**Kick-off: test socket adapter for 100-lead flat-pack chips**

Electronics labs and repair benches need to program and test 100-lead QFP chips without soldering them. We will make a test socket on a small break-out board that brings every lead out to its own pin. We plan 3,000 a year as a mid-priced bench tool, so cost matters, but a poor contact loses the customer.

**Must fit**
- TQFP100 and LQFP100 to JEDEC MS-026: body 14 x 14 mm, 1.0 or 1.4 mm thick, 16 x 16 mm over the leads, 0.5 mm pitch.
- Carrier boards with 2.54 mm sockets for 0.64 mm square pins, all on one grid. The adapter plugs down onto them, or takes jumper wires.
- M3 posts at 60 x 75 mm.

**Targets**
- Adapters stand side by side: stay within 80 x 95 mm in plan, open or shut.
- Mass below 60 g.
- Chips go in straight from above and are changed in seconds, without tools. At most 40 N to shut and 15 N to release.
- 0.2 to 0.8 N on every lead, and at most 50 milliohm from lead to board.
- 10,000 insertions.
- Shut, it takes a 50 N push from above. Any moving part takes 30 N at its outer edge against its end of travel.
- Works from -40 to +105 °C. A running chip may give off 1 W, which must escape to room air.

**Our shop**
We are a small connector maker with hand assembly. Our mould tools can have two side actions at most, and our narrowest grooving blade is 0.4 mm.

# The design

**A hundred small forces**

The contact force sets the loads. At the ceiling of 0.8 N a lead, 100 leads push back with 80 N, so I size the closed load path for that. The hand may supply only 40 N, so the closing device needs a lever of at least two.

I compare three ways to close. A frame held by screws needs a tool. A simple open-top socket, whose frame pushes all the contacts back at once, has no lever: at 0.55 N a contact it already asks for 55 N. A hinged lid with a snap latch gives the lever. I put the hinge and latch shafts 39 mm apart and hang the pressing pad midway, 19.5 mm from each. The ratio is 2.0, and each shaft takes 40 N of the 80.

The pad could press on the chip's body, but the two packages differ by 0.4 mm in thickness, which is as much as the contact stroke I want. It therefore presses on the leads' feet, and the body hangs clear. Fixed rigidly to the lid, it would meet the rear row first. With a drawn stroke of 0.6 mm and rows about 11.5 and 27.5 mm from the hinge, the rear row would be pressed 0.35 mm before the front one was touched. So the pad rocks on a cross pin, by 3.4 degrees each way, and levels itself.

**Contacts at half a millimetre**

Spring probes would have to be very thin at 0.5 mm pitch, and each is an assembly of several parts. I choose a flat blade standing on edge, whose whole spring is cut in its outline. At 300,000 a year that means progressive stamping. The strip is 0.2 mm thick, which leaves 0.3 mm between neighbours, and the spring arms are 0.5 mm wide. The shape is a horseshoe lying on its side, with the tip under the lead's foot.

I estimate 0.38 N at 0.4 mm of stroke, with 340 MPa and 0.13 mm of wipe. That is 0.95 N/mm, still to be tested. The pad's rails stand 0.45 mm below the free tips, and a lead adds 0.15 mm. I allow 0.2 mm for play and flex, which leaves 0.4 mm.

The material is beryllium copper, gold plated. The current path is about 21 mm long with a mean section of about 0.1 mm², so the metal gives some 17 milliohm. Stainless spring steel would give about 150.

Tails in one row would need 0.6 mm holes at 0.5 mm pitch, which overlap. Two rows leave 0.4 mm between holes, too little for copper rings and a track. Three rows leave 0.9 mm. With 0.15 mm rings, that passes one 0.2 mm track with 0.2 mm gaps on each of two layers. The tails stand 13.5, 11.5 and 9.5 mm from the centre, so there are three contact blanks: 36, 32 and 32 in a socket.

**Getting chip, pad and contacts to meet**

Four corner guides lead the chip in with 40 degree slopes. They locate each row by its end leads: 12.17 to 12.27 mm over the leads in a gap of 12.35 mm. Teeth 0.2 mm wide stand between the leads, inside the pad's rails. Four pilots on the pad pass the guides' backs with 0.05 mm of play and straighten the pad before its rails reach the feet.

**Mouldings**

Base, lid, pad and latch are injection moulded in PPS-GF40. It withstands soldering, where PBT comes close to melting. The slots for a hundred contacts in each base rule out machining at this volume. Mass settles the lid: the board weighs 69.5 x 84.5 x 1.6 mm³ x 1.85 g/cm³ = 17 g and the headers 6.4 g. A zinc lid filling half of its 36 x 38.9 x 8 mm block would weigh 37 g, and these three alone would exceed the limit.

The base's contact slots are 0.24 mm wide at the bottom and open upward with draft. The full-height walls between them thin to 0.21 mm, so they stay short and close to a solid wall. Two side pins form the hinge bore. The lid needs two slides and the pad one side pin. The latch's mould opens front to back, so the latch needs one long side pin through both cheeks and one slide from below for its spring's seat. All are within our limit.

Pad and lid have windows through which the chip loses its heat. The pad's is 8 x 7.8 mm, crossed by the pin.

**Latch and hinge**

The hook overlaps the catch by 1.2 mm, centred right under the latch shaft, so the contact load has no lever to turn the latch. At 40 N the 1.6 x 16.3 mm leg bends with 40 x 1.7 = 68 N mm. That is 10 MPa, plus 1.5 MPa of direct pull. Pressing the tab turns the latch 17 degrees and swings the hook clear. The contacts then lift the nose by twice their stroke: at least 0.46 mm, against 0.35 mm of upright land on hook and catch. The hook falls back on the ramp and does not catch again.

A torsion spring lifts the lid: 0.45 mm wire, 10.25 turns, nearly 10 N mm when shut against roughly 3 N mm of lid weight. With the socket central, a lid lying flat would reach 63 mm behind the chip's centre, far outside the plan. I stop it at 105 degrees, where it reaches 37 mm and still leaves the seat free from above.

That stop is the hardest load case. A 30 N push at the latch's lip, 44 mm from the hinge, puts 30 x 44 / 3.1 = 425 N on the heels. Spread over 13.3 mm², that is 32 MPa. The hinge shaft takes the reaction, so both shafts are 1.5 mm hard stainless spring wire, with an E-ring at each end in a 0.4 mm groove, the width of our narrowest blade.

**The board**

A hundred leads need four 2 x 13 headers, each with one spare pin. They are 33 mm long, where single rows would take 63.5 mm a side. They hang underneath so that the adapter plugs down. Opposite headers stand 23 and 29 pitches apart, which puts every pin on one 2.54 mm grid. The board is two-layer FR4. Headers and E-rings are bought.

**Order of assembly**

1. Press the contacts into the base by the tops of their posts.
2. Put the pad in the lid and push in its pin.
3. Hold the lid spring wound on the base with a jig, set the lid over it and push the hinge shaft through.
4. Fit the latch spring, latch and second shaft, then the four E-rings.
5. Solder socket and headers to the board. Feet lift the base 0.5 mm off it.
6. Test for shorts when empty and for continuity with a dummy chip.

**Check against the brief**

- Pin grid and M3 posts: met. The 0.64 mm pins share one 2.54 mm grid, and the board has 4 mm holes at 60 x 75 mm.
- Chip: met at 16 mm over the leads, where the rails cover 0.3 mm of foot, or 0.15 mm at worst; the small end of the tolerance is to be tested. On a chip only 15.8 mm over the leads, the rails may cover just 0.05 mm of foot with all play one way. Very short feet are pressed on their bend. If such chips fail, the rails' inner edges must be reshaped.
- Plan: met. The board is 69.5 x 84.5 mm, within 80 x 95 mm, and the open lid stays above it.
- Mass: met, 51 g against 60 g: board 17 g, headers 6.4 g, socket about 27 g.
- Loading from above without tools: met. The open lid stays about 17 mm from the chip's centre, and the leads end at 8 mm. Lifting a chip out by hand, in seconds, is to be tested; if fingers can't grip it, the guides must make room.
- Lead force: to be tested. I estimate 0.22 to 0.54 N over the tolerances, so the low end has almost no margin. Should it fall short, the rails must stand lower.
- Resistance: to be tested.
- Shutting: to be tested. Even on the overtravel stops I estimate 0.71 N a contact, or 36 N at the latch, plus about 1 N for the hook.
- Release: to be tested, as the friction is a guess. The contacts put up to 27 N on the hook, but a finger on the tab also presses the lid down: 12 N, 33 mm from the hinge, takes 12 x 33 / 39 = 10 N off it. With friction of 0.3, sliding then takes 17 x 0.3 x 8 / 6 = 7 N, pressed 6 mm behind the shaft. The hook's tilt, the shaft's friction and the spring may add 5 N, which makes up the 12 N; pressed at the tab's far edge it takes less.
- Life: to be tested. Worn contacts mean a new socket.
- 50 N on the shut lid: met. At a front corner it puts about 55 N on one 2.4 mm stud under the lid, 12 MPa. The base's 1.4 mm foot there takes up to 63 N, 41 MPa, against about 100 MPa for PPS-GF40 at 105 °C.
- 30 N at the ends of travel: to be tested. Pressed midway, the tab bends with 30 x 8.1 / 4 = 61 N mm, only about 7 MPa, but with the lid open I estimate some 450 MPa of bending in the hinge shaft.
- Temperature: to be tested on the solder joints. Each tail hangs free for 2 mm, so it can give as base and board grow.
- 1 W of heat: to be tested.
- Cost: not costed. The four moulds and three contact blanks must be priced before release.

One hazard stays open: the contacts' humps stand bare, 0.3 mm apart, so a metal splinter could short two of them. They need an insulating cover, which isn't in the model yet.

design.py (build123d, millimetres) builds the pieces and their assembly, and ends with product, the parts list, where each made piece names the folder of its shop programs. Its other words: bodies: what moves as one, the first standing still; joins: how the copies of a body hold; joints: a tree, each at 0 in the pose drawn; after: joints that move first; holds_by: the pair that keeps a setting, or hand, or load; flexible: thin and springy; stops: copies that meet at the end of a range; followers: pushed along until they touch; springs: their two ends; order: each copy with the way it comes from, and how far; show: about six seconds of the product at work; pushed: stays until it is moved on; bends: pressed aside as the other moves; yearly: how many are made in a year; spec: the ratings, loads, sizes and flows of such a product; turn: leaves its place by turning.

FILE: design.py
"""Clamshell test adapter for 100-lead QFP chips: a burn-in socket on a break-out board."""
from math import asin, atan2, degrees, hypot, radians, tan

from build123d import *


# Base, lid, pad and latch share one origin: on the board's top, under the chip's centre.
DRAFT, BORE_DRAFT = 1, 0.6
SLOPE = tan(radians(DRAFT))
PLAY = 0.25  # between mouldings
ROOT_R = 0.4  # in hidden inside corners

# Chip: JEDEC MS-026, TQFP100 and LQFP100, 16 x 16 over the leads, which are 0.17 to 0.27 wide
CHIP_BODY, KNEE_SPAN, LEAD_PITCH, LEADS = 14, 15.3, 0.5, 25
SIDES = (180, 270, 0, 90)  # leads 1-25, 26-50, 51-75, 76-100
LEAD_OFFSETS = [(n - (LEADS - 1) / 2) * LEAD_PITCH for n in range(LEADS)]

# Headers: 2 x 13 at 2.54, with 0.64 square pins
HEADER_PITCH, HEADER_COLUMNS, HEADER_PIN, HEADER_GRIP = 2.54, 13, 0.64, 0.6
HEADER_BAR, HEADER_OUT, HEADER_TAIL, HEADER_HOLE = 2.54, 6, 3, 1
HEADER_REACH = (11.5 * HEADER_PITCH, 14.5 * HEADER_PITCH) * 2  # for each of SIDES; all pins stand on one grid

# Board
BOARD_W, BOARD_L, BOARD_T, BOARD_CHAMFER = 69.5, 84.5, 1.6, 2.5
MOUNT_PITCH, MOUNT_HOLE, MOUNT_RING = (60, 75), 4, 5.6
CENTRE_HOLE = 6
TAIL_HOLE = 0.6
BOARD_Z = HEADER_OUT + HEADER_BAR
SOCKET_Z = BOARD_Z + BOARD_T

# Shafts, pad pin and DIN 6799 1.2 E-rings
SOCKET_W = 36
BORE = 1.6
SHAFT_D, SHAFT_L, SHAFT_CHAMFER = BORE - 0.1, 39.4, 0.25
PIN_L, KNURL_D, KNURL_L = 22, SHAFT_D + 0.08, 2.5  # only the knurl's crests bite into the lid
# The pad pin's bore widens in steps (diameter, from x): knock-out hole, seat with its stop, the knurl's grip, entry
PIN_BORE = [(1.2, -SOCKET_W), (SHAFT_D + 0.01, -PIN_L / 2), (KNURL_D - 0.05, 0), (1.8, PIN_L / 2)]
HINGE_Y, HINGE_Z = 19.5, 10.4
LATCH_Y, LATCH_Z = -HINGE_Y, 12.5
PIN_Z = 13.5
GROOVE_D, GROOVE_X = 1.2, SOCKET_W / 2 + 0.05
GROOVE_W = 0.4  # the narrowest blade; the standard has 0.34
RING_D, RING_T, RING_MOUTH, RING_RELIEF = 3, 0.3, 1, 1.9

# Contact: X runs outward from the chip's centre. Pressed 0.4 down, it gives 0.38 N at 340 MPa and wipes 0.13.
STRIP_T, ARM_W = 0.2, 0.5
TIP_X, TIP_Z, VALLEY_X, VALLEY_Z = (7.6, 8.3), 7, (8.6, 10.2), 5.5
BOW_X, BOW_Z, BOW_R = 14.8, (3.3, 7.3), 1.9
BAR_X, BAR_Z, NECK_X = 8.5, (2, 2.8), (10.7, 11.5)
POST_X, POST_Z = (15, 15.4), (0.6, 6.5)  # it is pressed home by this post's top, right over the barb
BARB, BARB_Z = 0.1, (1.1, 1.4)
TAIL_ROWS, TAIL_W, TAIL_END = (13.5, 11.5, 9.5), 0.3, -3  # staggered in three rows

# Base
BASE_Y, BASE_Z = (-19.5, 21.9), (0.5, 7.5)
BANK_X, BANK_W, SEAT_Z = (8, 15.5), 12.35, 6.3  # a bank's sides locate the end leads of its row
FLOOR_Z, PARTITION_X = 2.6, 14.5  # walls between the contacts: up to the floor, and behind the bows up to the seat
SLOT_W, SLOT_DRAFT, SLOT_END, TAIL_SLOT = STRIP_T + 0.04, 0.25, 0.02, (0.6, 1)
MOUTH, MOUTH_DEPTH, MOUTH_SLOPE = (1.2, 0.5), 0.3, 25  # leads a tail into its slot
COMB_X, COMB_Z = 7.4, 4  # the tips' slots
TOOTH_X, TOOTH_W, TOOTH_TOP, TOOTH_CHAMFER = (7.15, 7.55), 0.2, 7.1, 0.09  # between the leads and inside the pad's rails
NEST_W, GUIDE_SPAN, GUIDE_Z, GUIDE_SLOPE = CHIP_BODY + 0.3, 18.4, (8.1, 8.7), 40  # heights and slope
TRENCH_W, TRENCH_Y, TRENCH_Z, TRENCH_LEAD = 19.4, (8.8, 10.6), 5.4, 0.8  # for the pad's pilots
SCREW_PITCH, SCREW_HOLE, SCREW_CBORE, SCREW_DEPTH = 26, 2.7, 5.4, 2.8
SEAT_PIT, SEAT_HOLE, SEAT_HOLES = 1.6, 1.2, [(-4.3, -4.3), (-4.3, 0), (4.3, 4.3)]
KNUCKLE_R, KNUCKLE_X = 2.2, (11.1, 17.85)
CATCH_W, CATCH_Y, CATCH_Z, RAMP_Y = 18, LATCH_Y - 0.6, (4.5, 4.65), -17.4  # the freed hook lands on the ramp
RELIEF_Y = -18.4  # room for the hook
FOOT_D, FOOT_PITCH = 1.4, (34.2, 30)
SEAT_CORE, SEAT_CORE_Z, CORNER_CORE, CORNER_CORE_Z = 11.4, 4.2, ((7.8, 16.2), (7.8, 17.7)), 3.4
REAR_CORE, REAR_CORE_Z = ((5.6, 16.2), (17, 20.2)), 5.5
WELL_W, WELL_Y, WELL_Z = 8, 17, 3  # takes the lid spring's leg

# Lid: each pocket is (x from, to), (y from, to)
LID_Y, LID_Z, LID_NOSE_R = (-21.8, 17.1), (9, 17), 1.5
LID_OPEN = 105
LUG_R, LUG_X = 2.4, (5, KNUCKLE_X[0] - PLAY)
LUG_POCKET, LUG_POCKET_Z = ((6.6, 9.3), (17.2, 20.6)), 14
HEEL_Y, HEEL_GAP = BASE_Y[1] - (BASE_Z[1] - BASE_Z[0]) * SLOPE, 0.15
HEEL_ANGLE = degrees(atan2(BASE_Z[1] - HINGE_Z, HEEL_Y - HINGE_Y))  # the open lid's stop faces point at the hinge
POCKET_X, RIB_W, POCKET_Y, POCKET_Z = (11.1, 16.6), 4, (-18, 15.2), 13
POCKET_TOE = ((10.1, POCKET_X[0]), (POCKET_Y[0], -11.7))
REAR_POCKET_W, REAR_POCKET_Y = 18.2, 11.1
ROOF_W, ROOF_RISE = 25, 0.4
LABEL_W, LABEL_Y, LABEL_DEPTH = 17, (5.6, 8.1), 0.15
WINDOW = (14, 10)
RECESS_W, RECESS_Y, FORK_Y = 16.8, -6.2, -16.8
TONGUE_W, TONGUE_T = 11, 2
PAD_ROOM, CEILING_Z = 21.4, 11.2  # the ceiling limits the pad's tilt
UNDER_POCKET = ((12.8, 16.2), (RIB_W / 2, 15))
LID_CORE_Z, LID_CORE_REAR, LID_CORE_SIDE = 15, (6.5, 9.6), ((8.4, 9.8), (2.5, 6.5))
STOP_D, STOP_X, STOP_Y, OVERTRAVEL = 2.4, 15.5, -18, 0.35

# Pressure pad
PAD_W, PAD_Z, BOSS, BOSS_TOP = 20, (9, 10.6), (13.7, 9.6), 16.3
PAD_WINDOW = (8, 7.8)
RAIL_SPAN, RAIL_ROOT = KNEE_SPAN + 0.1, 1.8  # just clear of the bends, so that they reach the feet of a chip of 15.8 over the leads
RAIL_LAND = 0.7  # wider than a lead's foot, so that it fills
RAIL_L = BANK_W - 0.1  # their ends centre the pad between the guides
RAIL_Z = TIP_Z - 0.45  # a chip's leads add 0.15; the pivots' play and the mouldings' flex take 0.2 off again
PILOT_X, PILOT_Y, PILOT_LEAD = (7.3, 9.1), TRENCH_Y[0] + 0.05, 0.5

# Latch
LATCH_W, LATCH_R, CHEEK_W = RECESS_W - 2 * PLAY, 2.2, 2
TAB_Y, TAB_Z, CREST_Y, CREST_Z = -11.4, (15.5, 17.3), -21, 17.9
LIP_Y, LIP_Z, GRIP_Y, GRIP_STEP = -24, 16, (-22.1, -22.7), 0.4
LEG_Y, LEG_END = (-22, CATCH_Y - 0.3), 2
HOOK_Y, HOOK_LAND = 2 * LATCH_Y - CATCH_Y, 0.2  # the hook bears right under the shaft

# Springs: the lid's torsion coil, then the latch's compression spring
COIL_WIRE, COIL_R, COIL_PITCH, COIL_TURNS, COIL_LEG = 0.45, 1.2, 0.58, 10.25, 6
COIL_L, COIL_OUT = COIL_PITCH * COIL_TURNS, COIL_R + COIL_WIRE / 2
COIL_PRELOAD = 115  # degrees wound up with the lid shut
SPRING_WIRE, SPRING_D, SPRING_COILS, SPRING_FREE = 0.3, 3, 4, 7
SPRING_Y, SPRING_Z, SPRING_SEAT = -14.2, (10.3, 16.1), 3.4


def centred(width):
    return -width / 2, width / 2


def patch(xs, ys, mode=Mode.ADD):
    """A rectangle in the open sketch, from its x and y limits."""
    with Locations((sum(xs) / 2, sum(ys) / 2)):
        Rectangle(xs[1] - xs[0], ys[1] - ys[0], mode=mode)


def outline(corners):
    """A face from corners (x, y) or (x, y, radius), listed anticlockwise."""
    with BuildSketch() as face:
        Polygon(*[corner[:2] for corner in corners], align=None)
        for x, y, radius in (corner for corner in corners if len(corner) == 3):
            fillet(face.vertices().sort_by_distance((x, y, 0))[0], radius)
    return face.sketch


def level(z):
    return Plane.XY.offset(z)


def lead_places(row=None):
    """A place for each lead, or for those of one tail row, with x pointing outward."""
    offsets = LEAD_OFFSETS if row is None else LEAD_OFFSETS[row::len(TAIL_ROWS)]
    return [Rot(Z=side) * Pos(0, offset) for side in SIDES for offset in offsets]


TAIL_PLACES = [place * Pos(reach, 0) for row, reach in enumerate(TAIL_ROWS) for place in lead_places(row)]
HEADER_PLACES = [Rot(Z=side) * Pos(reach, 0) for side, reach in zip(SIDES, HEADER_REACH)]


def cross_bore(y, z, diameter=BORE, xs=centred(SHAFT_L)):
    with Locations((sum(xs) / 2, y, z)):
        Cylinder(diameter / 2, xs[1] - xs[0], rotation=(0, 90, 0), mode=Mode.SUBTRACT)


def slot(corners):
    """A contact's room in the base, from its outline (x, z); it widens upward."""
    low, high = min(z for _, z in corners), max(z for _, z in corners)
    with BuildPart(mode=Mode.PRIVATE) as room:
        with BuildSketch(Plane.YZ), Locations((0, (low + high) / 2)):
            Trapezoid(SLOT_W + 2 * (high - low) * tan(radians(SLOT_DRAFT)), high - low, 90 - SLOT_DRAFT, rotation=180)
        extrude(amount=BANK_X[1])
        with BuildSketch(Plane.XZ):
            Polygon(*corners, align=None)
        extrude(amount=LEAD_PITCH, both=True, mode=Mode.INTERSECT)
    return room.part


def root_slot(tail):
    """For bar, post and bow. The tail hangs free in a funnel, so that it gives as base and board grow."""
    bottom, bed, (outlet, mouth) = BASE_Z[0], BAR_Z[0], TAIL_SLOT
    inner, outer = POST_X[0] - SLOT_END, POST_X[1] + SLOT_END
    return slot([
        (BAR_X - PLAY, FLOOR_Z), (BAR_X - 0.1, bed), (tail - mouth / 2, bed), (tail - outlet / 2, bottom), (tail + outlet / 2, bottom),
        (tail + mouth / 2, bed), (inner - 2 * BARB, bed), (inner, bed - 2 * BARB), (inner, bottom), (outer, bottom),
        (outer + 0.05, SEAT_Z), (PARTITION_X - PLAY, SEAT_Z), (PARTITION_X - PLAY, FLOOR_Z),
    ])


def make_board():
    with BuildPart() as board:
        with BuildSketch() as plan:
            Rectangle(BOARD_W, BOARD_L)
            chamfer(plan.vertices(), BOARD_CHAMFER)
            Circle(CENTRE_HOLE / 2, mode=Mode.SUBTRACT)
            with GridLocations(*MOUNT_PITCH, 2, 2):
                Circle(MOUNT_HOLE / 2, mode=Mode.SUBTRACT)
            with Locations(*TAIL_PLACES):
                Circle(TAIL_HOLE / 2, mode=Mode.SUBTRACT)
            with Locations(*HEADER_PLACES), GridLocations(HEADER_PITCH, HEADER_PITCH, 2, HEADER_COLUMNS):
                Circle(HEADER_HOLE / 2, mode=Mode.SUBTRACT)
        extrude(amount=BOARD_T)
    return board.part


def make_base():
    bottom, top = BASE_Z
    tip_slot = slot([(COMB_X, SEAT_Z), (COMB_X + 0.1, COMB_Z), (BAR_X, COMB_Z), (BAR_X, SEAT_Z)])
    root_slots = [root_slot(tail) for tail in TAIL_ROWS]
    with BuildPart() as tooth:
        with BuildSketch(level(SEAT_Z)):
            patch(TOOTH_X, centred(TOOTH_W))
        extrude(amount=TOOTH_TOP - SEAT_Z)
        chamfer(tooth.edges().group_by(Axis.Z)[-1], TOOTH_CHAMFER)
    with BuildPart() as base:
        with BuildSketch(level(bottom)):
            patch(centred(SOCKET_W), BASE_Y)
        extrude(amount=top - bottom, taper=DRAFT)

        # hinge knuckles
        with BuildSketch(level(top)):
            patch(KNUCKLE_X, (HINGE_Y - KNUCKLE_R, HINGE_Y + KNUCKLE_R))
            mirror(about=Plane.YZ)
        extrude(amount=HINGE_Z + KNUCKLE_R - top, taper=DRAFT)
        fillet(base.edges().filter_by(Axis.X).group_by(Axis.Z)[-1], KNUCKLE_R - 0.1)

        # two ridges on which the open lid's heels lie flat
        with BuildSketch(Plane.YZ.offset(LUG_X[0]), Plane.YZ.offset(-KNUCKLE_X[0] - PLAY)):
            with Locations(Pos(HINGE_Y, HINGE_Z) * Rot(Z=HEEL_ANGLE)):
                patch((LUG_R + HEEL_GAP, 2 * LUG_R), (-LUG_R, 0))
            patch((HINGE_Y, BASE_Y[1]), (top, HINGE_Z), mode=Mode.INTERSECT)
        extrude(amount=KNUCKLE_X[0] + PLAY - LUG_X[0])

        # catch, with a lead-in ramp above it and room for the hook below
        with BuildSketch(level(CATCH_Z[0])):
            patch(centred(CATCH_W), (CATCH_Y, RELIEF_Y))
        extrude(amount=top - CATCH_Z[0], taper=DRAFT)
        for z, width, y in ((CATCH_Z[1], CATCH_W, CATCH_Y), (top, CATCH_W + PLAY, RAMP_Y)):
            with BuildSketch(level(z)):
                patch(centred(width), (CATCH_Y - 1, y))
        loft(mode=Mode.SUBTRACT)
        with BuildSketch(level(bottom)):
            patch(centred(CATCH_W), (CATCH_Y, RELIEF_Y))
        extrude(amount=CATCH_Z[0] - bottom, taper=DRAFT, mode=Mode.SUBTRACT)

        # chip seat between four corner guides, whose slopes lead in both the chip and the pad's rails
        with BuildSketch(level(top)):
            Rectangle(GUIDE_SPAN, GUIDE_SPAN)
        extrude(amount=GUIDE_Z[1] - top, taper=DRAFT)
        for width, length in ((NEST_W, NEST_W), (2 * BANK_X[1], BANK_W), (BANK_W, 2 * BANK_X[1])):
            with BuildSketch(level(SEAT_Z)):
                Rectangle(width, length)
            extrude(amount=GUIDE_Z[1] - SEAT_Z, taper=-BORE_DRAFT, mode=Mode.SUBTRACT)
            for z in GUIDE_Z:
                flare = 2 * (z - GUIDE_Z[0]) * tan(radians(GUIDE_SLOPE))
                with BuildSketch(level(z)):
                    Rectangle(width + flare, length + flare)
            loft(mode=Mode.SUBTRACT)

        # four contact banks
        with BuildSketch(level(SEAT_Z)):
            with PolarLocations(0, len(SIDES)):
                patch((BANK_X[0], PARTITION_X), centred(BANK_W))
        extrude(amount=FLOOR_Z - SEAT_Z, taper=BORE_DRAFT, mode=Mode.SUBTRACT)

        # the pad's pilots slide down the guides' backs into two trenches
        near, far = TRENCH_Y
        with BuildSketch(Plane.YZ):
            Polygon((near, TRENCH_Z), (far - 0.1, TRENCH_Z), (far, GUIDE_Z[1]), (near - TRENCH_LEAD, GUIDE_Z[1]),
                    (near, GUIDE_Z[1] - TRENCH_LEAD), align=None)
            mirror(about=Plane.YZ)
        extrude(amount=TRENCH_W / 2, both=True, mode=Mode.SUBTRACT)

        # well for the lid spring's leg
        with BuildSketch(level(top)):
            patch(centred(WELL_W), (WELL_Y, HINGE_Y + COIL_OUT))
        extrude(amount=WELL_Z - top, taper=BORE_DRAFT, mode=Mode.SUBTRACT)

        # coring and feet underneath
        with BuildSketch(level(bottom)):
            Rectangle(SEAT_CORE, SEAT_CORE)
        extrude(amount=SEAT_CORE_Z - bottom, taper=DRAFT, mode=Mode.SUBTRACT)
        fillet(base.edges(Select.LAST).group_by(Axis.Z)[-1], ROOT_R)
        with BuildSketch(level(bottom)):
            patch(*CORNER_CORE)
            mirror(about=Plane.YZ)
            mirror(about=Plane.XZ)
        extrude(amount=CORNER_CORE_Z - bottom, taper=DRAFT, mode=Mode.SUBTRACT)
        fillet(base.edges(Select.LAST).group_by(Axis.Z)[-1], ROOT_R)
        with BuildSketch(level(bottom)):
            patch(*REAR_CORE)
            mirror(about=Plane.YZ)
        extrude(amount=REAR_CORE_Z - bottom, taper=DRAFT, mode=Mode.SUBTRACT)
        with BuildSketch():
            with GridLocations(*FOOT_PITCH, 2, 2):
                Circle(FOOT_D / 2)
        extrude(amount=bottom)

        # corner screw holes and the small holes in the seat
        with Locations((0, 0, top - SCREW_DEPTH / 2)), GridLocations(SCREW_PITCH, SCREW_PITCH, 2, 2):
            Cone(SCREW_CBORE / 2 - SCREW_DEPTH * SLOPE, SCREW_CBORE / 2, SCREW_DEPTH, mode=Mode.SUBTRACT)
            Hole(SCREW_HOLE / 2)
        with Locations((0, 0, SEAT_Z)):
            Hole(SEAT_PIT / 2, depth=SEAT_PIT / 2)
        with Locations(*SEAT_HOLES):
            Hole(SEAT_HOLE / 2)
        cross_bore(HINGE_Y, HINGE_Z)

        # a slot for each contact's tip and root, a mouth for its tail, and a tooth between each two leads
        with Locations(*lead_places()):
            add(tip_slot, mode=Mode.SUBTRACT)
        for row, room in enumerate(root_slots):
            with Locations(*lead_places(row)):
                add(room, mode=Mode.SUBTRACT)
        with BuildSketch(level(FLOOR_Z)):
            with Locations(*TAIL_PLACES):
                Rectangle(*MOUTH)
            corner = (LEAD_OFFSETS[-1] + SLOT_W / 2, BANK_X[1])
            with PolarLocations(0, len(SIDES)):
                patch(corner, corner, mode=Mode.SUBTRACT)  # the end mouths stop at the banks' sides
        extrude(amount=-MOUTH_DEPTH, taper=MOUTH_SLOPE, mode=Mode.SUBTRACT)
        with PolarLocations(0, len(SIDES)), GridLocations(0, LEAD_PITCH, 1, LEADS - 1):
            add(tooth)
    return base.part


def contact_corners(row):
    """The blank: bar, tail, barbed post, neck, horseshoe spring and tip."""
    x, (bow_low, bow_top) = TAIL_ROWS[row], BOW_Z
    hump, mitre = VALLEY_X[1] + bow_top - VALLEY_Z, ARM_W * tan(radians(45 / 2))
    (inner, outer), (foot, head) = POST_X, POST_Z
    tail = [(TAIL_W / 2, BAR_Z[0], 0.2), (TAIL_W / 2, TAIL_END, 0.12)]
    return [
        (outer, head), (inner, head), (inner, BAR_Z[1], 0.2), (NECK_X[1], BAR_Z[1], 0.2), (NECK_X[1], bow_low, 0.2),
        (BOW_X, bow_low, BOW_R), (BOW_X, bow_top, BOW_R), (hump, bow_top, 1 + ARM_W), (VALLEY_X[1], VALLEY_Z, 1),
        (VALLEY_X[0], VALLEY_Z, 0.4), (TIP_X[1], TIP_Z, 0.1), (TIP_X[0], TIP_Z, 0.1), (TIP_X[0], VALLEY_Z - ARM_W, 0.3),
        (VALLEY_X[1] + mitre, VALLEY_Z - ARM_W, 1 + ARM_W), (hump + mitre, bow_top - ARM_W, 1),
        (BOW_X - ARM_W, bow_top - ARM_W, BOW_R - ARM_W), (BOW_X - ARM_W, bow_low + ARM_W, BOW_R - ARM_W),
        (NECK_X[0], bow_low + ARM_W, 0.6), (NECK_X[0], BAR_Z[1], 0.3), (BAR_X, BAR_Z[1], 0.1), (BAR_X, BAR_Z[0], 0.1),
        *[(x - half, *rest) for half, *rest in tail], *[(x + half, *rest) for half, *rest in tail[::-1]],
        (inner, BAR_Z[0], 0.1), (inner, BARB_Z[1]), (inner - BARB, BARB_Z[1]), (inner - BARB, BARB_Z[0]), (inner + BARB, foot, 0.1),
        (outer, foot, 0.1),
    ]


def make_contact(row):
    with BuildPart() as contact:
        with BuildSketch():
            add(outline(contact_corners(row)))
        extrude(amount=STRIP_T / 2, both=True)
    return contact.part


def make_outer_contact():
    return make_contact(0)


def make_middle_contact():
    return make_contact(1)


def make_inner_contact():
    return make_contact(2)


def make_lid():
    bottom, top = LID_Z
    with BuildPart() as lid:
        # hinge lugs; a notch in the back of each is the heel that stops the open lid
        with BuildSketch(level(HINGE_Z)):
            patch(LUG_X, (POCKET_Y[1], HINGE_Y + LUG_R))
            mirror(about=Plane.YZ)
        extrude(amount=top - HINGE_Z, taper=DRAFT)
        with BuildSketch(Plane.YZ.offset(LUG_X[0]), Plane.YZ.offset(-LUG_X[1])):
            with Locations((HINGE_Y, HINGE_Z)):
                Circle(LUG_R)
            patch((POCKET_Y[1], HINGE_Y), (bottom, HINGE_Z))
            patch((0, SOCKET_W), (HINGE_Z, top), mode=Mode.SUBTRACT)
        extrude(amount=LUG_X[1] - LUG_X[0])
        with BuildSketch(Plane.YZ), Locations((HINGE_Y, HINGE_Z)):
            heel = tan(radians(HEEL_ANGLE + LID_OPEN))
            Polygon((0, 0), (2 * LUG_R, 0), (2 * LUG_R, 2 * LUG_R * heel), align=None)
            Circle(LUG_R, mode=Mode.SUBTRACT)
        extrude(amount=SOCKET_W / 2, both=True, mode=Mode.SUBTRACT)

        # plate with a rounded nose
        with BuildSketch(level(bottom)):
            patch(centred(SOCKET_W), LID_Y)
        extrude(amount=top - bottom, taper=BORE_DRAFT)
        fillet(lid.edges().group_by(Axis.Z)[-1].sort_by(Axis.Y)[0], LID_NOSE_R)

        # pockets between the ribs; the roof over the pad stands a little proud of their floors
        with BuildSketch(level(top)):
            patch(POCKET_X, (RIB_W / 2, POCKET_Y[1]))
            patch(POCKET_X, (POCKET_Y[0], -RIB_W / 2))
            patch(*POCKET_TOE)
            mirror(about=Plane.YZ)
            patch(centred(REAR_POCKET_W), (REAR_POCKET_Y, POCKET_Y[1]))
        extrude(amount=POCKET_Z - top, taper=DRAFT, mode=Mode.SUBTRACT)
        with BuildSketch(level(POCKET_Z)):
            Rectangle(ROOF_W, ROOF_W)
        extrude(amount=ROOF_RISE)
        with BuildSketch(level(top)):
            patch(*LUG_POCKET)
            mirror(about=Plane.YZ)
        extrude(amount=LUG_POCKET_Z - top, taper=DRAFT, mode=Mode.SUBTRACT)
        with BuildSketch(level(top)):
            patch(centred(LABEL_W), LABEL_Y)
        extrude(amount=-LABEL_DEPTH, mode=Mode.SUBTRACT)

        # recess and fork for the latch, and its spring's seat
        for end, floor in ((RECESS_Y, POCKET_Z), (FORK_Y, bottom)):
            with BuildSketch(level(top)):
                patch(centred(RECESS_W), (LID_Y[0] - 1, end))
            extrude(amount=floor - top, taper=BORE_DRAFT, mode=Mode.SUBTRACT)
        with Locations((0, SPRING_Y, POCKET_Z)):
            Hole(SPRING_SEAT / 2, POCKET_Z - SPRING_Z[0])

        # the spring holds the latch's leg against this tongue
        with BuildSketch(level(bottom)):
            patch(centred(TONGUE_W), (LEG_Y[1], FORK_Y + PLAY))
        extrude(amount=TONGUE_T)

        # underside: room and window for the pad, side pockets, and a channel for the lid spring's leg
        with BuildSketch(level(bottom)):
            patch(*UNDER_POCKET)
            mirror(about=Plane.YZ)
            mirror(about=Plane.XZ)
            Rectangle(PAD_ROOM, PAD_ROOM)
        extrude(amount=CEILING_Z - bottom, taper=DRAFT, mode=Mode.SUBTRACT)
        fillet(lid.edges(Select.LAST).group_by(Axis.Z)[-1], ROOT_R)
        with BuildSketch(level(top)):
            Rectangle(*WINDOW)
        extrude(amount=CEILING_Z - top, taper=-BORE_DRAFT, mode=Mode.SUBTRACT)
        with BuildSketch(level(bottom)):
            patch(centred(WELL_W), (HINGE_Y - COIL_LEG - 1, HINGE_Y))
        extrude(amount=HINGE_Z + COIL_OUT - bottom, taper=DRAFT, mode=Mode.SUBTRACT)

        # coring round the window, and two overtravel stops
        with BuildSketch(level(CEILING_Z)):
            patch(*LID_CORE_SIDE)
            patch(LID_CORE_SIDE[0], (-WINDOW[1] / 2, -LID_CORE_SIDE[1][0]))
            patch((0, LID_CORE_SIDE[0][1]), LID_CORE_REAR)
            mirror(about=Plane.YZ)
        extrude(amount=LID_CORE_Z - CEILING_Z, taper=DRAFT, mode=Mode.SUBTRACT)
        with BuildSketch(level(bottom)):
            with Locations((-STOP_X, STOP_Y), (STOP_X, STOP_Y)):
                Circle(STOP_D / 2)
        extrude(amount=BASE_Z[1] + OVERTRAVEL - bottom)

        # bores for the two shafts and the pad pin
        cross_bore(HINGE_Y, HINGE_Z)
        cross_bore(LATCH_Y, LATCH_Z)
        for diameter, start in PIN_BORE:
            cross_bore(0, PIN_Z, diameter, (start, SOCKET_W))
    return lid.part


def make_pad():
    bottom, top = PAD_Z
    rail = RAIL_SPAN / 2
    with BuildPart() as pad:
        with BuildSketch(level(bottom)):
            RectangleRounded(PAD_W, PAD_W, 0.8)
        extrude(amount=top - bottom)
        with BuildSketch(level(top)):
            Rectangle(*BOSS)
        extrude(amount=BOSS_TOP - top, taper=BORE_DRAFT)
        fillet(pad.edges(Select.LAST).group_by(Axis.Z)[0], ROOT_R)
        with BuildSketch(level(BOSS_TOP)):
            Rectangle(*PAD_WINDOW)
        extrude(amount=bottom - BOSS_TOP, taper=-BORE_DRAFT, mode=Mode.SUBTRACT)

        # one rail on the feet of each row of leads
        for side in SIDES:
            with BuildSketch(Plane.XZ.rotated((0, 0, side))):
                Polygon((rail, RAIL_Z), (rail + RAIL_LAND, RAIL_Z), (rail - 0.1 + RAIL_ROOT, bottom), (rail - 0.1, bottom), align=None)
            extrude(amount=RAIL_L / 2, both=True)

        # four pilots straddle the corner guides, and swing the rails over the feet before they reach the chip
        with BuildSketch(Plane.YZ.offset(PILOT_X[0]), Plane.YZ.offset(-PILOT_X[1])):
            Polygon((PILOT_Y, bottom), (PILOT_Y, RAIL_Z), (PILOT_Y + PILOT_LEAD, RAIL_Z - PILOT_LEAD),
                    (PAD_W / 2 - 0.05, RAIL_Z - PILOT_LEAD), (PAD_W / 2, bottom), align=None)
            mirror(about=Plane.YZ)
        extrude(amount=PILOT_X[1] - PILOT_X[0])
        cross_bore(0, PIN_Z)
    return pad.part


def make_latch():
    front, back = LEG_Y
    root_z = TAB_Z[0] - (TAB_Y - back) * SLOPE
    half = LATCH_W / 2
    with BuildPart() as latch:
        # hook, leg, tab and stepped finger lip
        with BuildSketch(Plane.YZ):
            add(outline([
                (front, LEG_END, 0.5), (back - 0.1, LEG_END), (HOOK_Y, CATCH_Z[0] - HOOK_LAND), (HOOK_Y, CATCH_Z[0]),
                (back, CATCH_Z[0], 0.2), (back, root_z, 0.5), (TAB_Y, TAB_Z[0]), (TAB_Y, TAB_Z[1], 0.8), (CREST_Y, CREST_Z),
                (GRIP_Y[0], CREST_Z - GRIP_STEP), (GRIP_Y[1], CREST_Z - GRIP_STEP), (LIP_Y, CREST_Z - 2 * GRIP_STEP, 0.4),
                (LIP_Y, LIP_Z, 0.4), (front, LIP_Z - 0.5, 1.6),
            ]))
        extrude(amount=half, both=True)

        # two cheeks carry the shaft
        with BuildSketch(Plane.XZ.offset(-back)):
            patch((half - CHEEK_W, half + 1), (LATCH_Z - LATCH_R, LIP_Z))
            mirror(about=Plane.YZ)
        extrude(amount=back - LATCH_Y - LATCH_R, taper=DRAFT)
        chins = latch.edges().filter_by(Axis.X).filter_by_position(Axis.Z, LID_Z[0], LATCH_Z).group_by(Axis.Y)[-1]
        fillet(chins, LATCH_R - 0.1)

        # draft on the sides, both ways from the crest
        with BuildSketch():
            side = [(half - abs(y - CREST_Y) * SLOPE, y) for y in (LIP_Y - 1, CREST_Y, TAB_Y + 1)]
            Polygon(*side, *[(-x, y) for x, y in side[::-1]], align=None)
        extrude(amount=CREST_Z + 1, mode=Mode.INTERSECT)

        # spring seat
        with BuildSketch(level(SPRING_Z[1])):
            with Locations((0, SPRING_Y)):
                Circle(SPRING_SEAT / 2)
        extrude(amount=root_z - SPRING_Z[1], mode=Mode.SUBTRACT)
        cross_bore(LATCH_Y, LATCH_Z)
    return latch.part


def make_shaft():
    with BuildPart() as shaft:
        Cylinder(SHAFT_D / 2, SHAFT_L)
        chamfer(shaft.edges().filter_by(GeomType.CIRCLE), SHAFT_CHAMFER)
        with BuildSketch(level(GROOVE_X), level(-GROOVE_X - GROOVE_W)):
            Circle(SHAFT_D)
            Circle(GROOVE_D / 2, mode=Mode.SUBTRACT)
        extrude(amount=GROOVE_W, mode=Mode.SUBTRACT)
    return shaft.part


def make_pad_pin():
    with BuildPart() as pin:
        Cylinder(SHAFT_D / 2, PIN_L)
        with Locations((0, 0, (PIN_L - KNURL_L) / 2)):
            Cylinder(KNURL_D / 2, KNURL_L)  # a straight knurl, drawn plain at its crests
        rims = pin.edges().filter_by(GeomType.CIRCLE).sort_by(Axis.Z)
        chamfer([rims[0], rims[-1]], SHAFT_CHAMFER)
    return pin.part


def make_e_ring():
    with BuildPart() as ring:
        with BuildSketch():
            Circle(RING_D / 2)
            Circle(RING_RELIEF / 2, mode=Mode.SUBTRACT)
            with PolarLocations(RING_RELIEF / 2 - 0.2, 3, start_angle=60):
                Rectangle(0.7, 0.5)
            Circle(GROOVE_D / 2, mode=Mode.SUBTRACT)
            patch((0, RING_D), centred(RING_MOUTH), mode=Mode.SUBTRACT)
        extrude(amount=RING_T / 2, both=True)
    return ring.part


def make_lid_spring():
    """A right-hand torsion spring along z, as it sits with the lid shut."""
    with BuildPart() as spring:
        with BuildLine() as path:
            coil = Helix(COIL_PITCH, COIL_L, COIL_R)
            first_leg = Line((COIL_R, -COIL_LEG, 0), coil @ 0)
            Line(coil @ 1, (-COIL_LEG, COIL_R, COIL_L))
        with BuildSketch(Plane(first_leg @ 0, z_dir=first_leg % 0)):
            Circle(COIL_WIRE / 2)
        sweep(path=path.wire(), is_frenet=True)
    return spring.part


def make_latch_spring():
    with BuildPart() as spring:
        with BuildSketch():
            Circle(SPRING_D / 2)
            Circle(SPRING_D / 2 - SPRING_WIRE, mode=Mode.SUBTRACT)
        extrude(amount=SPRING_Z[1] - SPRING_Z[0])
    return spring.part


def make_header_pins():
    """They hang from the board's underside, z = 0."""
    with BuildPart() as pins:
        with BuildSketch(level(HEADER_TAIL)):
            with GridLocations(HEADER_PITCH, HEADER_PITCH, 2, HEADER_COLUMNS):
                Rectangle(HEADER_PIN, HEADER_PIN)
        extrude(amount=-HEADER_TAIL - HEADER_BAR - HEADER_OUT)
        chamfer(pins.edges().filter_by(Plane.XY), HEADER_PIN / 4)
    return pins.part


def make_header_bar():
    with BuildPart() as bar:
        with BuildSketch():
            Rectangle(2 * HEADER_PITCH, HEADER_COLUMNS * HEADER_PITCH)
            with GridLocations(2 * HEADER_PITCH, HEADER_PITCH, 2, HEADER_COLUMNS - 1):
                Rectangle(HEADER_PITCH / 4, HEADER_PITCH / 4, rotation=45, mode=Mode.SUBTRACT)
            with GridLocations(HEADER_PITCH, HEADER_PITCH, 2, HEADER_COLUMNS):
                Rectangle(HEADER_GRIP, HEADER_GRIP, mode=Mode.SUBTRACT)
        extrude(amount=-HEADER_BAR)
    return bar.part


if __name__ == "__main__":
    socket = Location((0, 0, SOCKET_Z))
    on_edge, across = Rot(X=90), Location(Plane.YZ)
    hinge, pivot = socket * Pos(0, HINGE_Y, HINGE_Z) * across, socket * Pos(0, LATCH_Y, LATCH_Z) * across
    ring_places = [axis * Pos(Z=end * (GROOVE_X + GROOVE_W / 2)) * Rot(Z=-90) for axis in (hinge, pivot) for end in (-1, 1)]
    outer, middle, inner = make_outer_contact(), make_middle_contact(), make_inner_contact()
    shaft, e_ring, header_bar, header_pins = make_shaft(), make_e_ring(), make_header_bar(), make_header_pins()
    assembly = Compound(children=[
        Location((0, 0, BOARD_Z)) * make_board(),  # Board-1
        *[Pos(Z=BOARD_Z) * place * header_bar for place in HEADER_PLACES],  # Header bar
        *[Pos(Z=BOARD_Z) * place * header_pins for place in HEADER_PLACES],  # Header pins
        socket * make_base(),  # Base-1
        *[socket * place * on_edge * outer for place in lead_places(0)],  # Outer contact
        *[socket * place * on_edge * middle for place in lead_places(1)],  # Middle contact
        *[socket * place * on_edge * inner for place in lead_places(2)],  # Inner contact
        socket * make_lid(),  # Lid-1
        socket * make_pad(),  # Pressure pad-1
        socket * Pos(Z=PIN_Z) * across * make_pad_pin(),  # Pad pin-1
        socket * make_latch(),  # Latch-1
        socket * Pos(0, SPRING_Y, SPRING_Z[0]) * make_latch_spring(),  # Latch spring-1
        hinge * Pos(Z=-COIL_L / 2) * make_lid_spring(),  # Lid spring-1
        hinge * shaft,  # Shaft-1
        pivot * shaft,  # Shaft-2
        *[place * e_ring for place in ring_places],  # E-ring
    ])


def swing(reach, height, drop):
    """Degrees until a corner, reach beside an axis and height above it, has moved by drop in height."""
    radius = hypot(reach, height)
    return round(abs(degrees(asin(height / radius) - asin((height - drop) / radius))), 1)


LID_OVER = swing(HINGE_Y - STOP_Y, BASE_Z[1] - HINGE_Z, OVERTRAVEL)
LATCH_OPEN = swing(TAB_Y - LATCH_Y, TAB_Z[0] - LATCH_Z, TAB_Z[0] - POCKET_Z)
PAD_ROCK = swing(PAD_W / 2, PAD_Z[1] - PIN_Z, PAD_Z[1] - CEILING_Z)
HINGE_AT, LATCH_AT = [0, HINGE_Y, SOCKET_Z + HINGE_Z], [0, LATCH_Y, SOCKET_Z + LATCH_Z]
CONTACT_ROWS = [[f"{name} contact-{n + 1}" for n in range(len(lead_places(row)))] for row, name in enumerate(("Outer", "Middle", "Inner"))]
CONTACTS = sum(CONTACT_ROWS, [])
UP, DOWN, RIGHT, LEFT = [0, 0, 1], [0, 0, -1], [1, 0, 0], [-1, 0, 0]

product = {
    "name": "QFP100 clamshell test socket adapter",
    "yearly": 3000,
    "pieces": {
        "Board": {"folder": "board", "material": "FR4", "finish": "green mask"},
        "Base": {"folder": "base", "material": "PPS-GF40", "finish": "black plastic"},
        "Lid": {"folder": "lid", "material": "PPS-GF40", "finish": "black plastic"},
        "Pressure pad": {"folder": "pad", "material": "PPS-GF40", "finish": "black plastic"},
        "Latch": {"folder": "latch", "material": "PPS-GF40", "finish": "black plastic"},
        "Outer contact": {"folder": "outer_contact", "material": "beryllium copper", "finish": "gold", "flexible": True},
        "Middle contact": {"folder": "middle_contact", "material": "beryllium copper", "finish": "gold", "flexible": True},
        "Inner contact": {"folder": "inner_contact", "material": "beryllium copper", "finish": "gold", "flexible": True},
        "Pad pin": {"folder": "pad_pin", "material": "stainless steel 303", "finish": "stainless steel"},
        "Shaft": {"folder": "shaft", "material": "stainless spring steel 301", "finish": "stainless steel"},
        "Lid spring": {"folder": "lid_spring", "material": "stainless spring steel 301", "finish": "stainless steel"},
        "Latch spring": {"folder": "latch_spring", "material": "stainless spring steel 301", "finish": "stainless steel"},
        "E-ring": {"bought": "E-clip DIN 6799 for a 1.2 groove", "material": "stainless spring steel 301", "finish": "stainless steel", "grams": 0.01, "flexible": True},
        "Header bar": {"bought": "pin header 2x13, 2.54 mm pitch, straight", "material": "PBT-GF30", "finish": "yellow plastic", "grams": 0.55},
        "Header pins": {"bought": "pin header 2x13, 2.54 mm pitch, straight", "material": "brass, tin plated", "finish": "tin", "grams": 1.05},
    },
    "bodies": {
        "frame": ["Board-1", "Base-1"],
        "lid": ["Lid-1", "Pad pin-1", "Shaft-2", "E-ring-3", "E-ring-4", "Latch spring-1"],
        "pad": ["Pressure pad-1"],
        "latch": ["Latch-1"],
    },
    # The solder's fillets round tails and header pins are not drawn
    "joins": [
        *[[contact, "Base-1", "press"] for contact in CONTACTS],
        *[[contact, "Board-1", "solder"] for contact in CONTACTS],
        *[[f"Header pins-{n}", "Board-1", "solder"] for n in range(1, 5)],
        *[[f"Header pins-{n}", f"Header bar-{n}", "press"] for n in range(1, 5)],
        *[[f"E-ring-{n}", f"Shaft-{(n + 1) // 2}", "clamp"] for n in range(1, 5)],
        ["Pad pin-1", "Lid-1", "press"],
    ],
    "joints": [
        # the tab is pressed only to open: on shutting, the hook's ramp turns the latch by itself
        {"name": "lid", "type": "hinge", "on": "frame", "moves": "lid", "at": HINGE_AT, "axis": LEFT,
         "range": [-LID_OVER, LID_OPEN], "after": {"latch": LATCH_OPEN}, "holds_by": ["Latch-1", "Base-1"]},
        {"name": "latch", "type": "hinge", "on": "lid", "moves": "latch", "at": LATCH_AT, "axis": LEFT,
         "range": [0, LATCH_OPEN]},
        {"name": "pad", "type": "hinge", "on": "lid", "moves": "pad", "at": [0, 0, SOCKET_Z + PIN_Z], "axis": LEFT,
         "range": [-PAD_ROCK, PAD_ROCK], "holds_by": "load"},
    ],
    # the corner guides swing the pad as the lid comes down
    "followers": [{"joint": "pad", "between": ["Pressure pad-1", "Base-1"], "pushed": True}],
    "stops": [
        {"joint": "lid", "at": LID_OPEN, "between": ["Lid-1", "Base-1"]},
        {"joint": "lid", "at": -LID_OVER, "between": ["Lid-1", "Base-1"]},
        {"joint": "latch", "at": 0, "between": ["Latch-1", "Lid-1"]},
        {"joint": "latch", "at": LATCH_OPEN, "between": ["Latch-1", "Lid-1"]},
        *[{"joint": "pad", "at": end, "between": ["Pressure pad-1", "Lid-1"]} for end in (-PAD_ROCK, PAD_ROCK)],
    ],
    "springs": [
        {"copy": "Lid spring-1", "from": ["frame", [-COIL_L / 2, HINGE_Y + COIL_R, SOCKET_Z + HINGE_Z - COIL_LEG]],
         "to": ["lid", [COIL_L / 2, HINGE_Y - COIL_LEG, SOCKET_Z + HINGE_Z + COIL_R]]},
        {"copy": "Latch spring-1", "from": ["lid", [0, SPRING_Y, SOCKET_Z + SPRING_Z[0]]],
         "to": ["latch", [0, SPRING_Y, SOCKET_Z + SPRING_Z[1]]]},
    ],
    # The contacts are drawn free, into the rails; in use a chip's leads lie between them
    "bends": [[contact, "Pressure pad-1"] for contact in CONTACTS],
    # A jig's finger, between the lugs, holds the lid spring wound until the shaft is in.
    # The latch comes down on its free spring with the hook swung clear.
    "order": [
        {"group": "cover", "steps": [
            {"put": ["Lid-1"]},
            {"put": ["Pressure pad-1"], "from": DOWN, "travel": 12},
            {"put": ["Pad pin-1"], "from": RIGHT, "travel": 38},
        ]},
        {"put": ["Base-1"]},
        *[{"put": row, "from": UP, "travel": 15} for row in CONTACT_ROWS],
        {"put": ["Lid spring-1"], "from": UP, "travel": 12},
        {"put": ["@cover"], "from": UP, "travel": 15},
        {"put": ["Shaft-1"], "from": RIGHT, "travel": 42},
        {"put": ["Latch spring-1"], "from": UP, "travel": 10},
        {"put": ["Latch-1"], "turn": {"at": LATCH_AT, "axis": LEFT, "angle": LATCH_OPEN}, "from": UP, "travel": 20},
        {"put": ["Shaft-2"], "from": RIGHT, "travel": 42},
        {"put": [f"E-ring-{n}" for n in range(1, 5)], "from": UP, "travel": 10},
        {"put": ["Board-1"], "from": DOWN, "travel": 10},
        *[{"put": [f"Header bar-{n}", f"Header pins-{n}"], "from": DOWN, "travel": 10} for n in range(1, 5)],
    ],
    "show": [
        {"move": {"latch": LATCH_OPEN}, "seconds": 0.6},
        {"move": {"lid": 20}, "seconds": 0.4},
        {"move": {"lid": LID_OPEN, "latch": 0}, "seconds": 1.8},
        {"move": {"lid": 6}, "seconds": 2},
        {"move": {"lid": 2, "latch": 10}, "seconds": 0.4},
        {"move": {"lid": 0}, "seconds": 0.3},
        {"move": {"latch": 0}, "seconds": 0.3},
    ],
    "spec": {
        "size": [BOARD_W, BOARD_L, None], "grams": 51, "range_c": [-40, 105],
        "mates": [
            ["Base-1", "LQFP100 seat, JEDEC MS-026", [0, 0, SOCKET_Z + SEAT_Z], UP],
            *[[f"Header pins-{n}", "pin header 2x13, pitch 2.54"] for n in range(1, 5)],
            ["Board-1", "holes {}x{}".format(*MOUNT_PITCH)],
        ],
        "work": [{"drive": "latch", "by": "finger", "out": "latch", "travel": LATCH_OPEN}],
        "loads": [{"on": "Pressure pad-1", "newtons": 50, "way": UP}, {"on": "Lid-1", "newtons": 50, "way": DOWN},
                  {"joint": "lid", "newtons": 30}, {"joint": "latch", "newtons": 30}],
    },
}
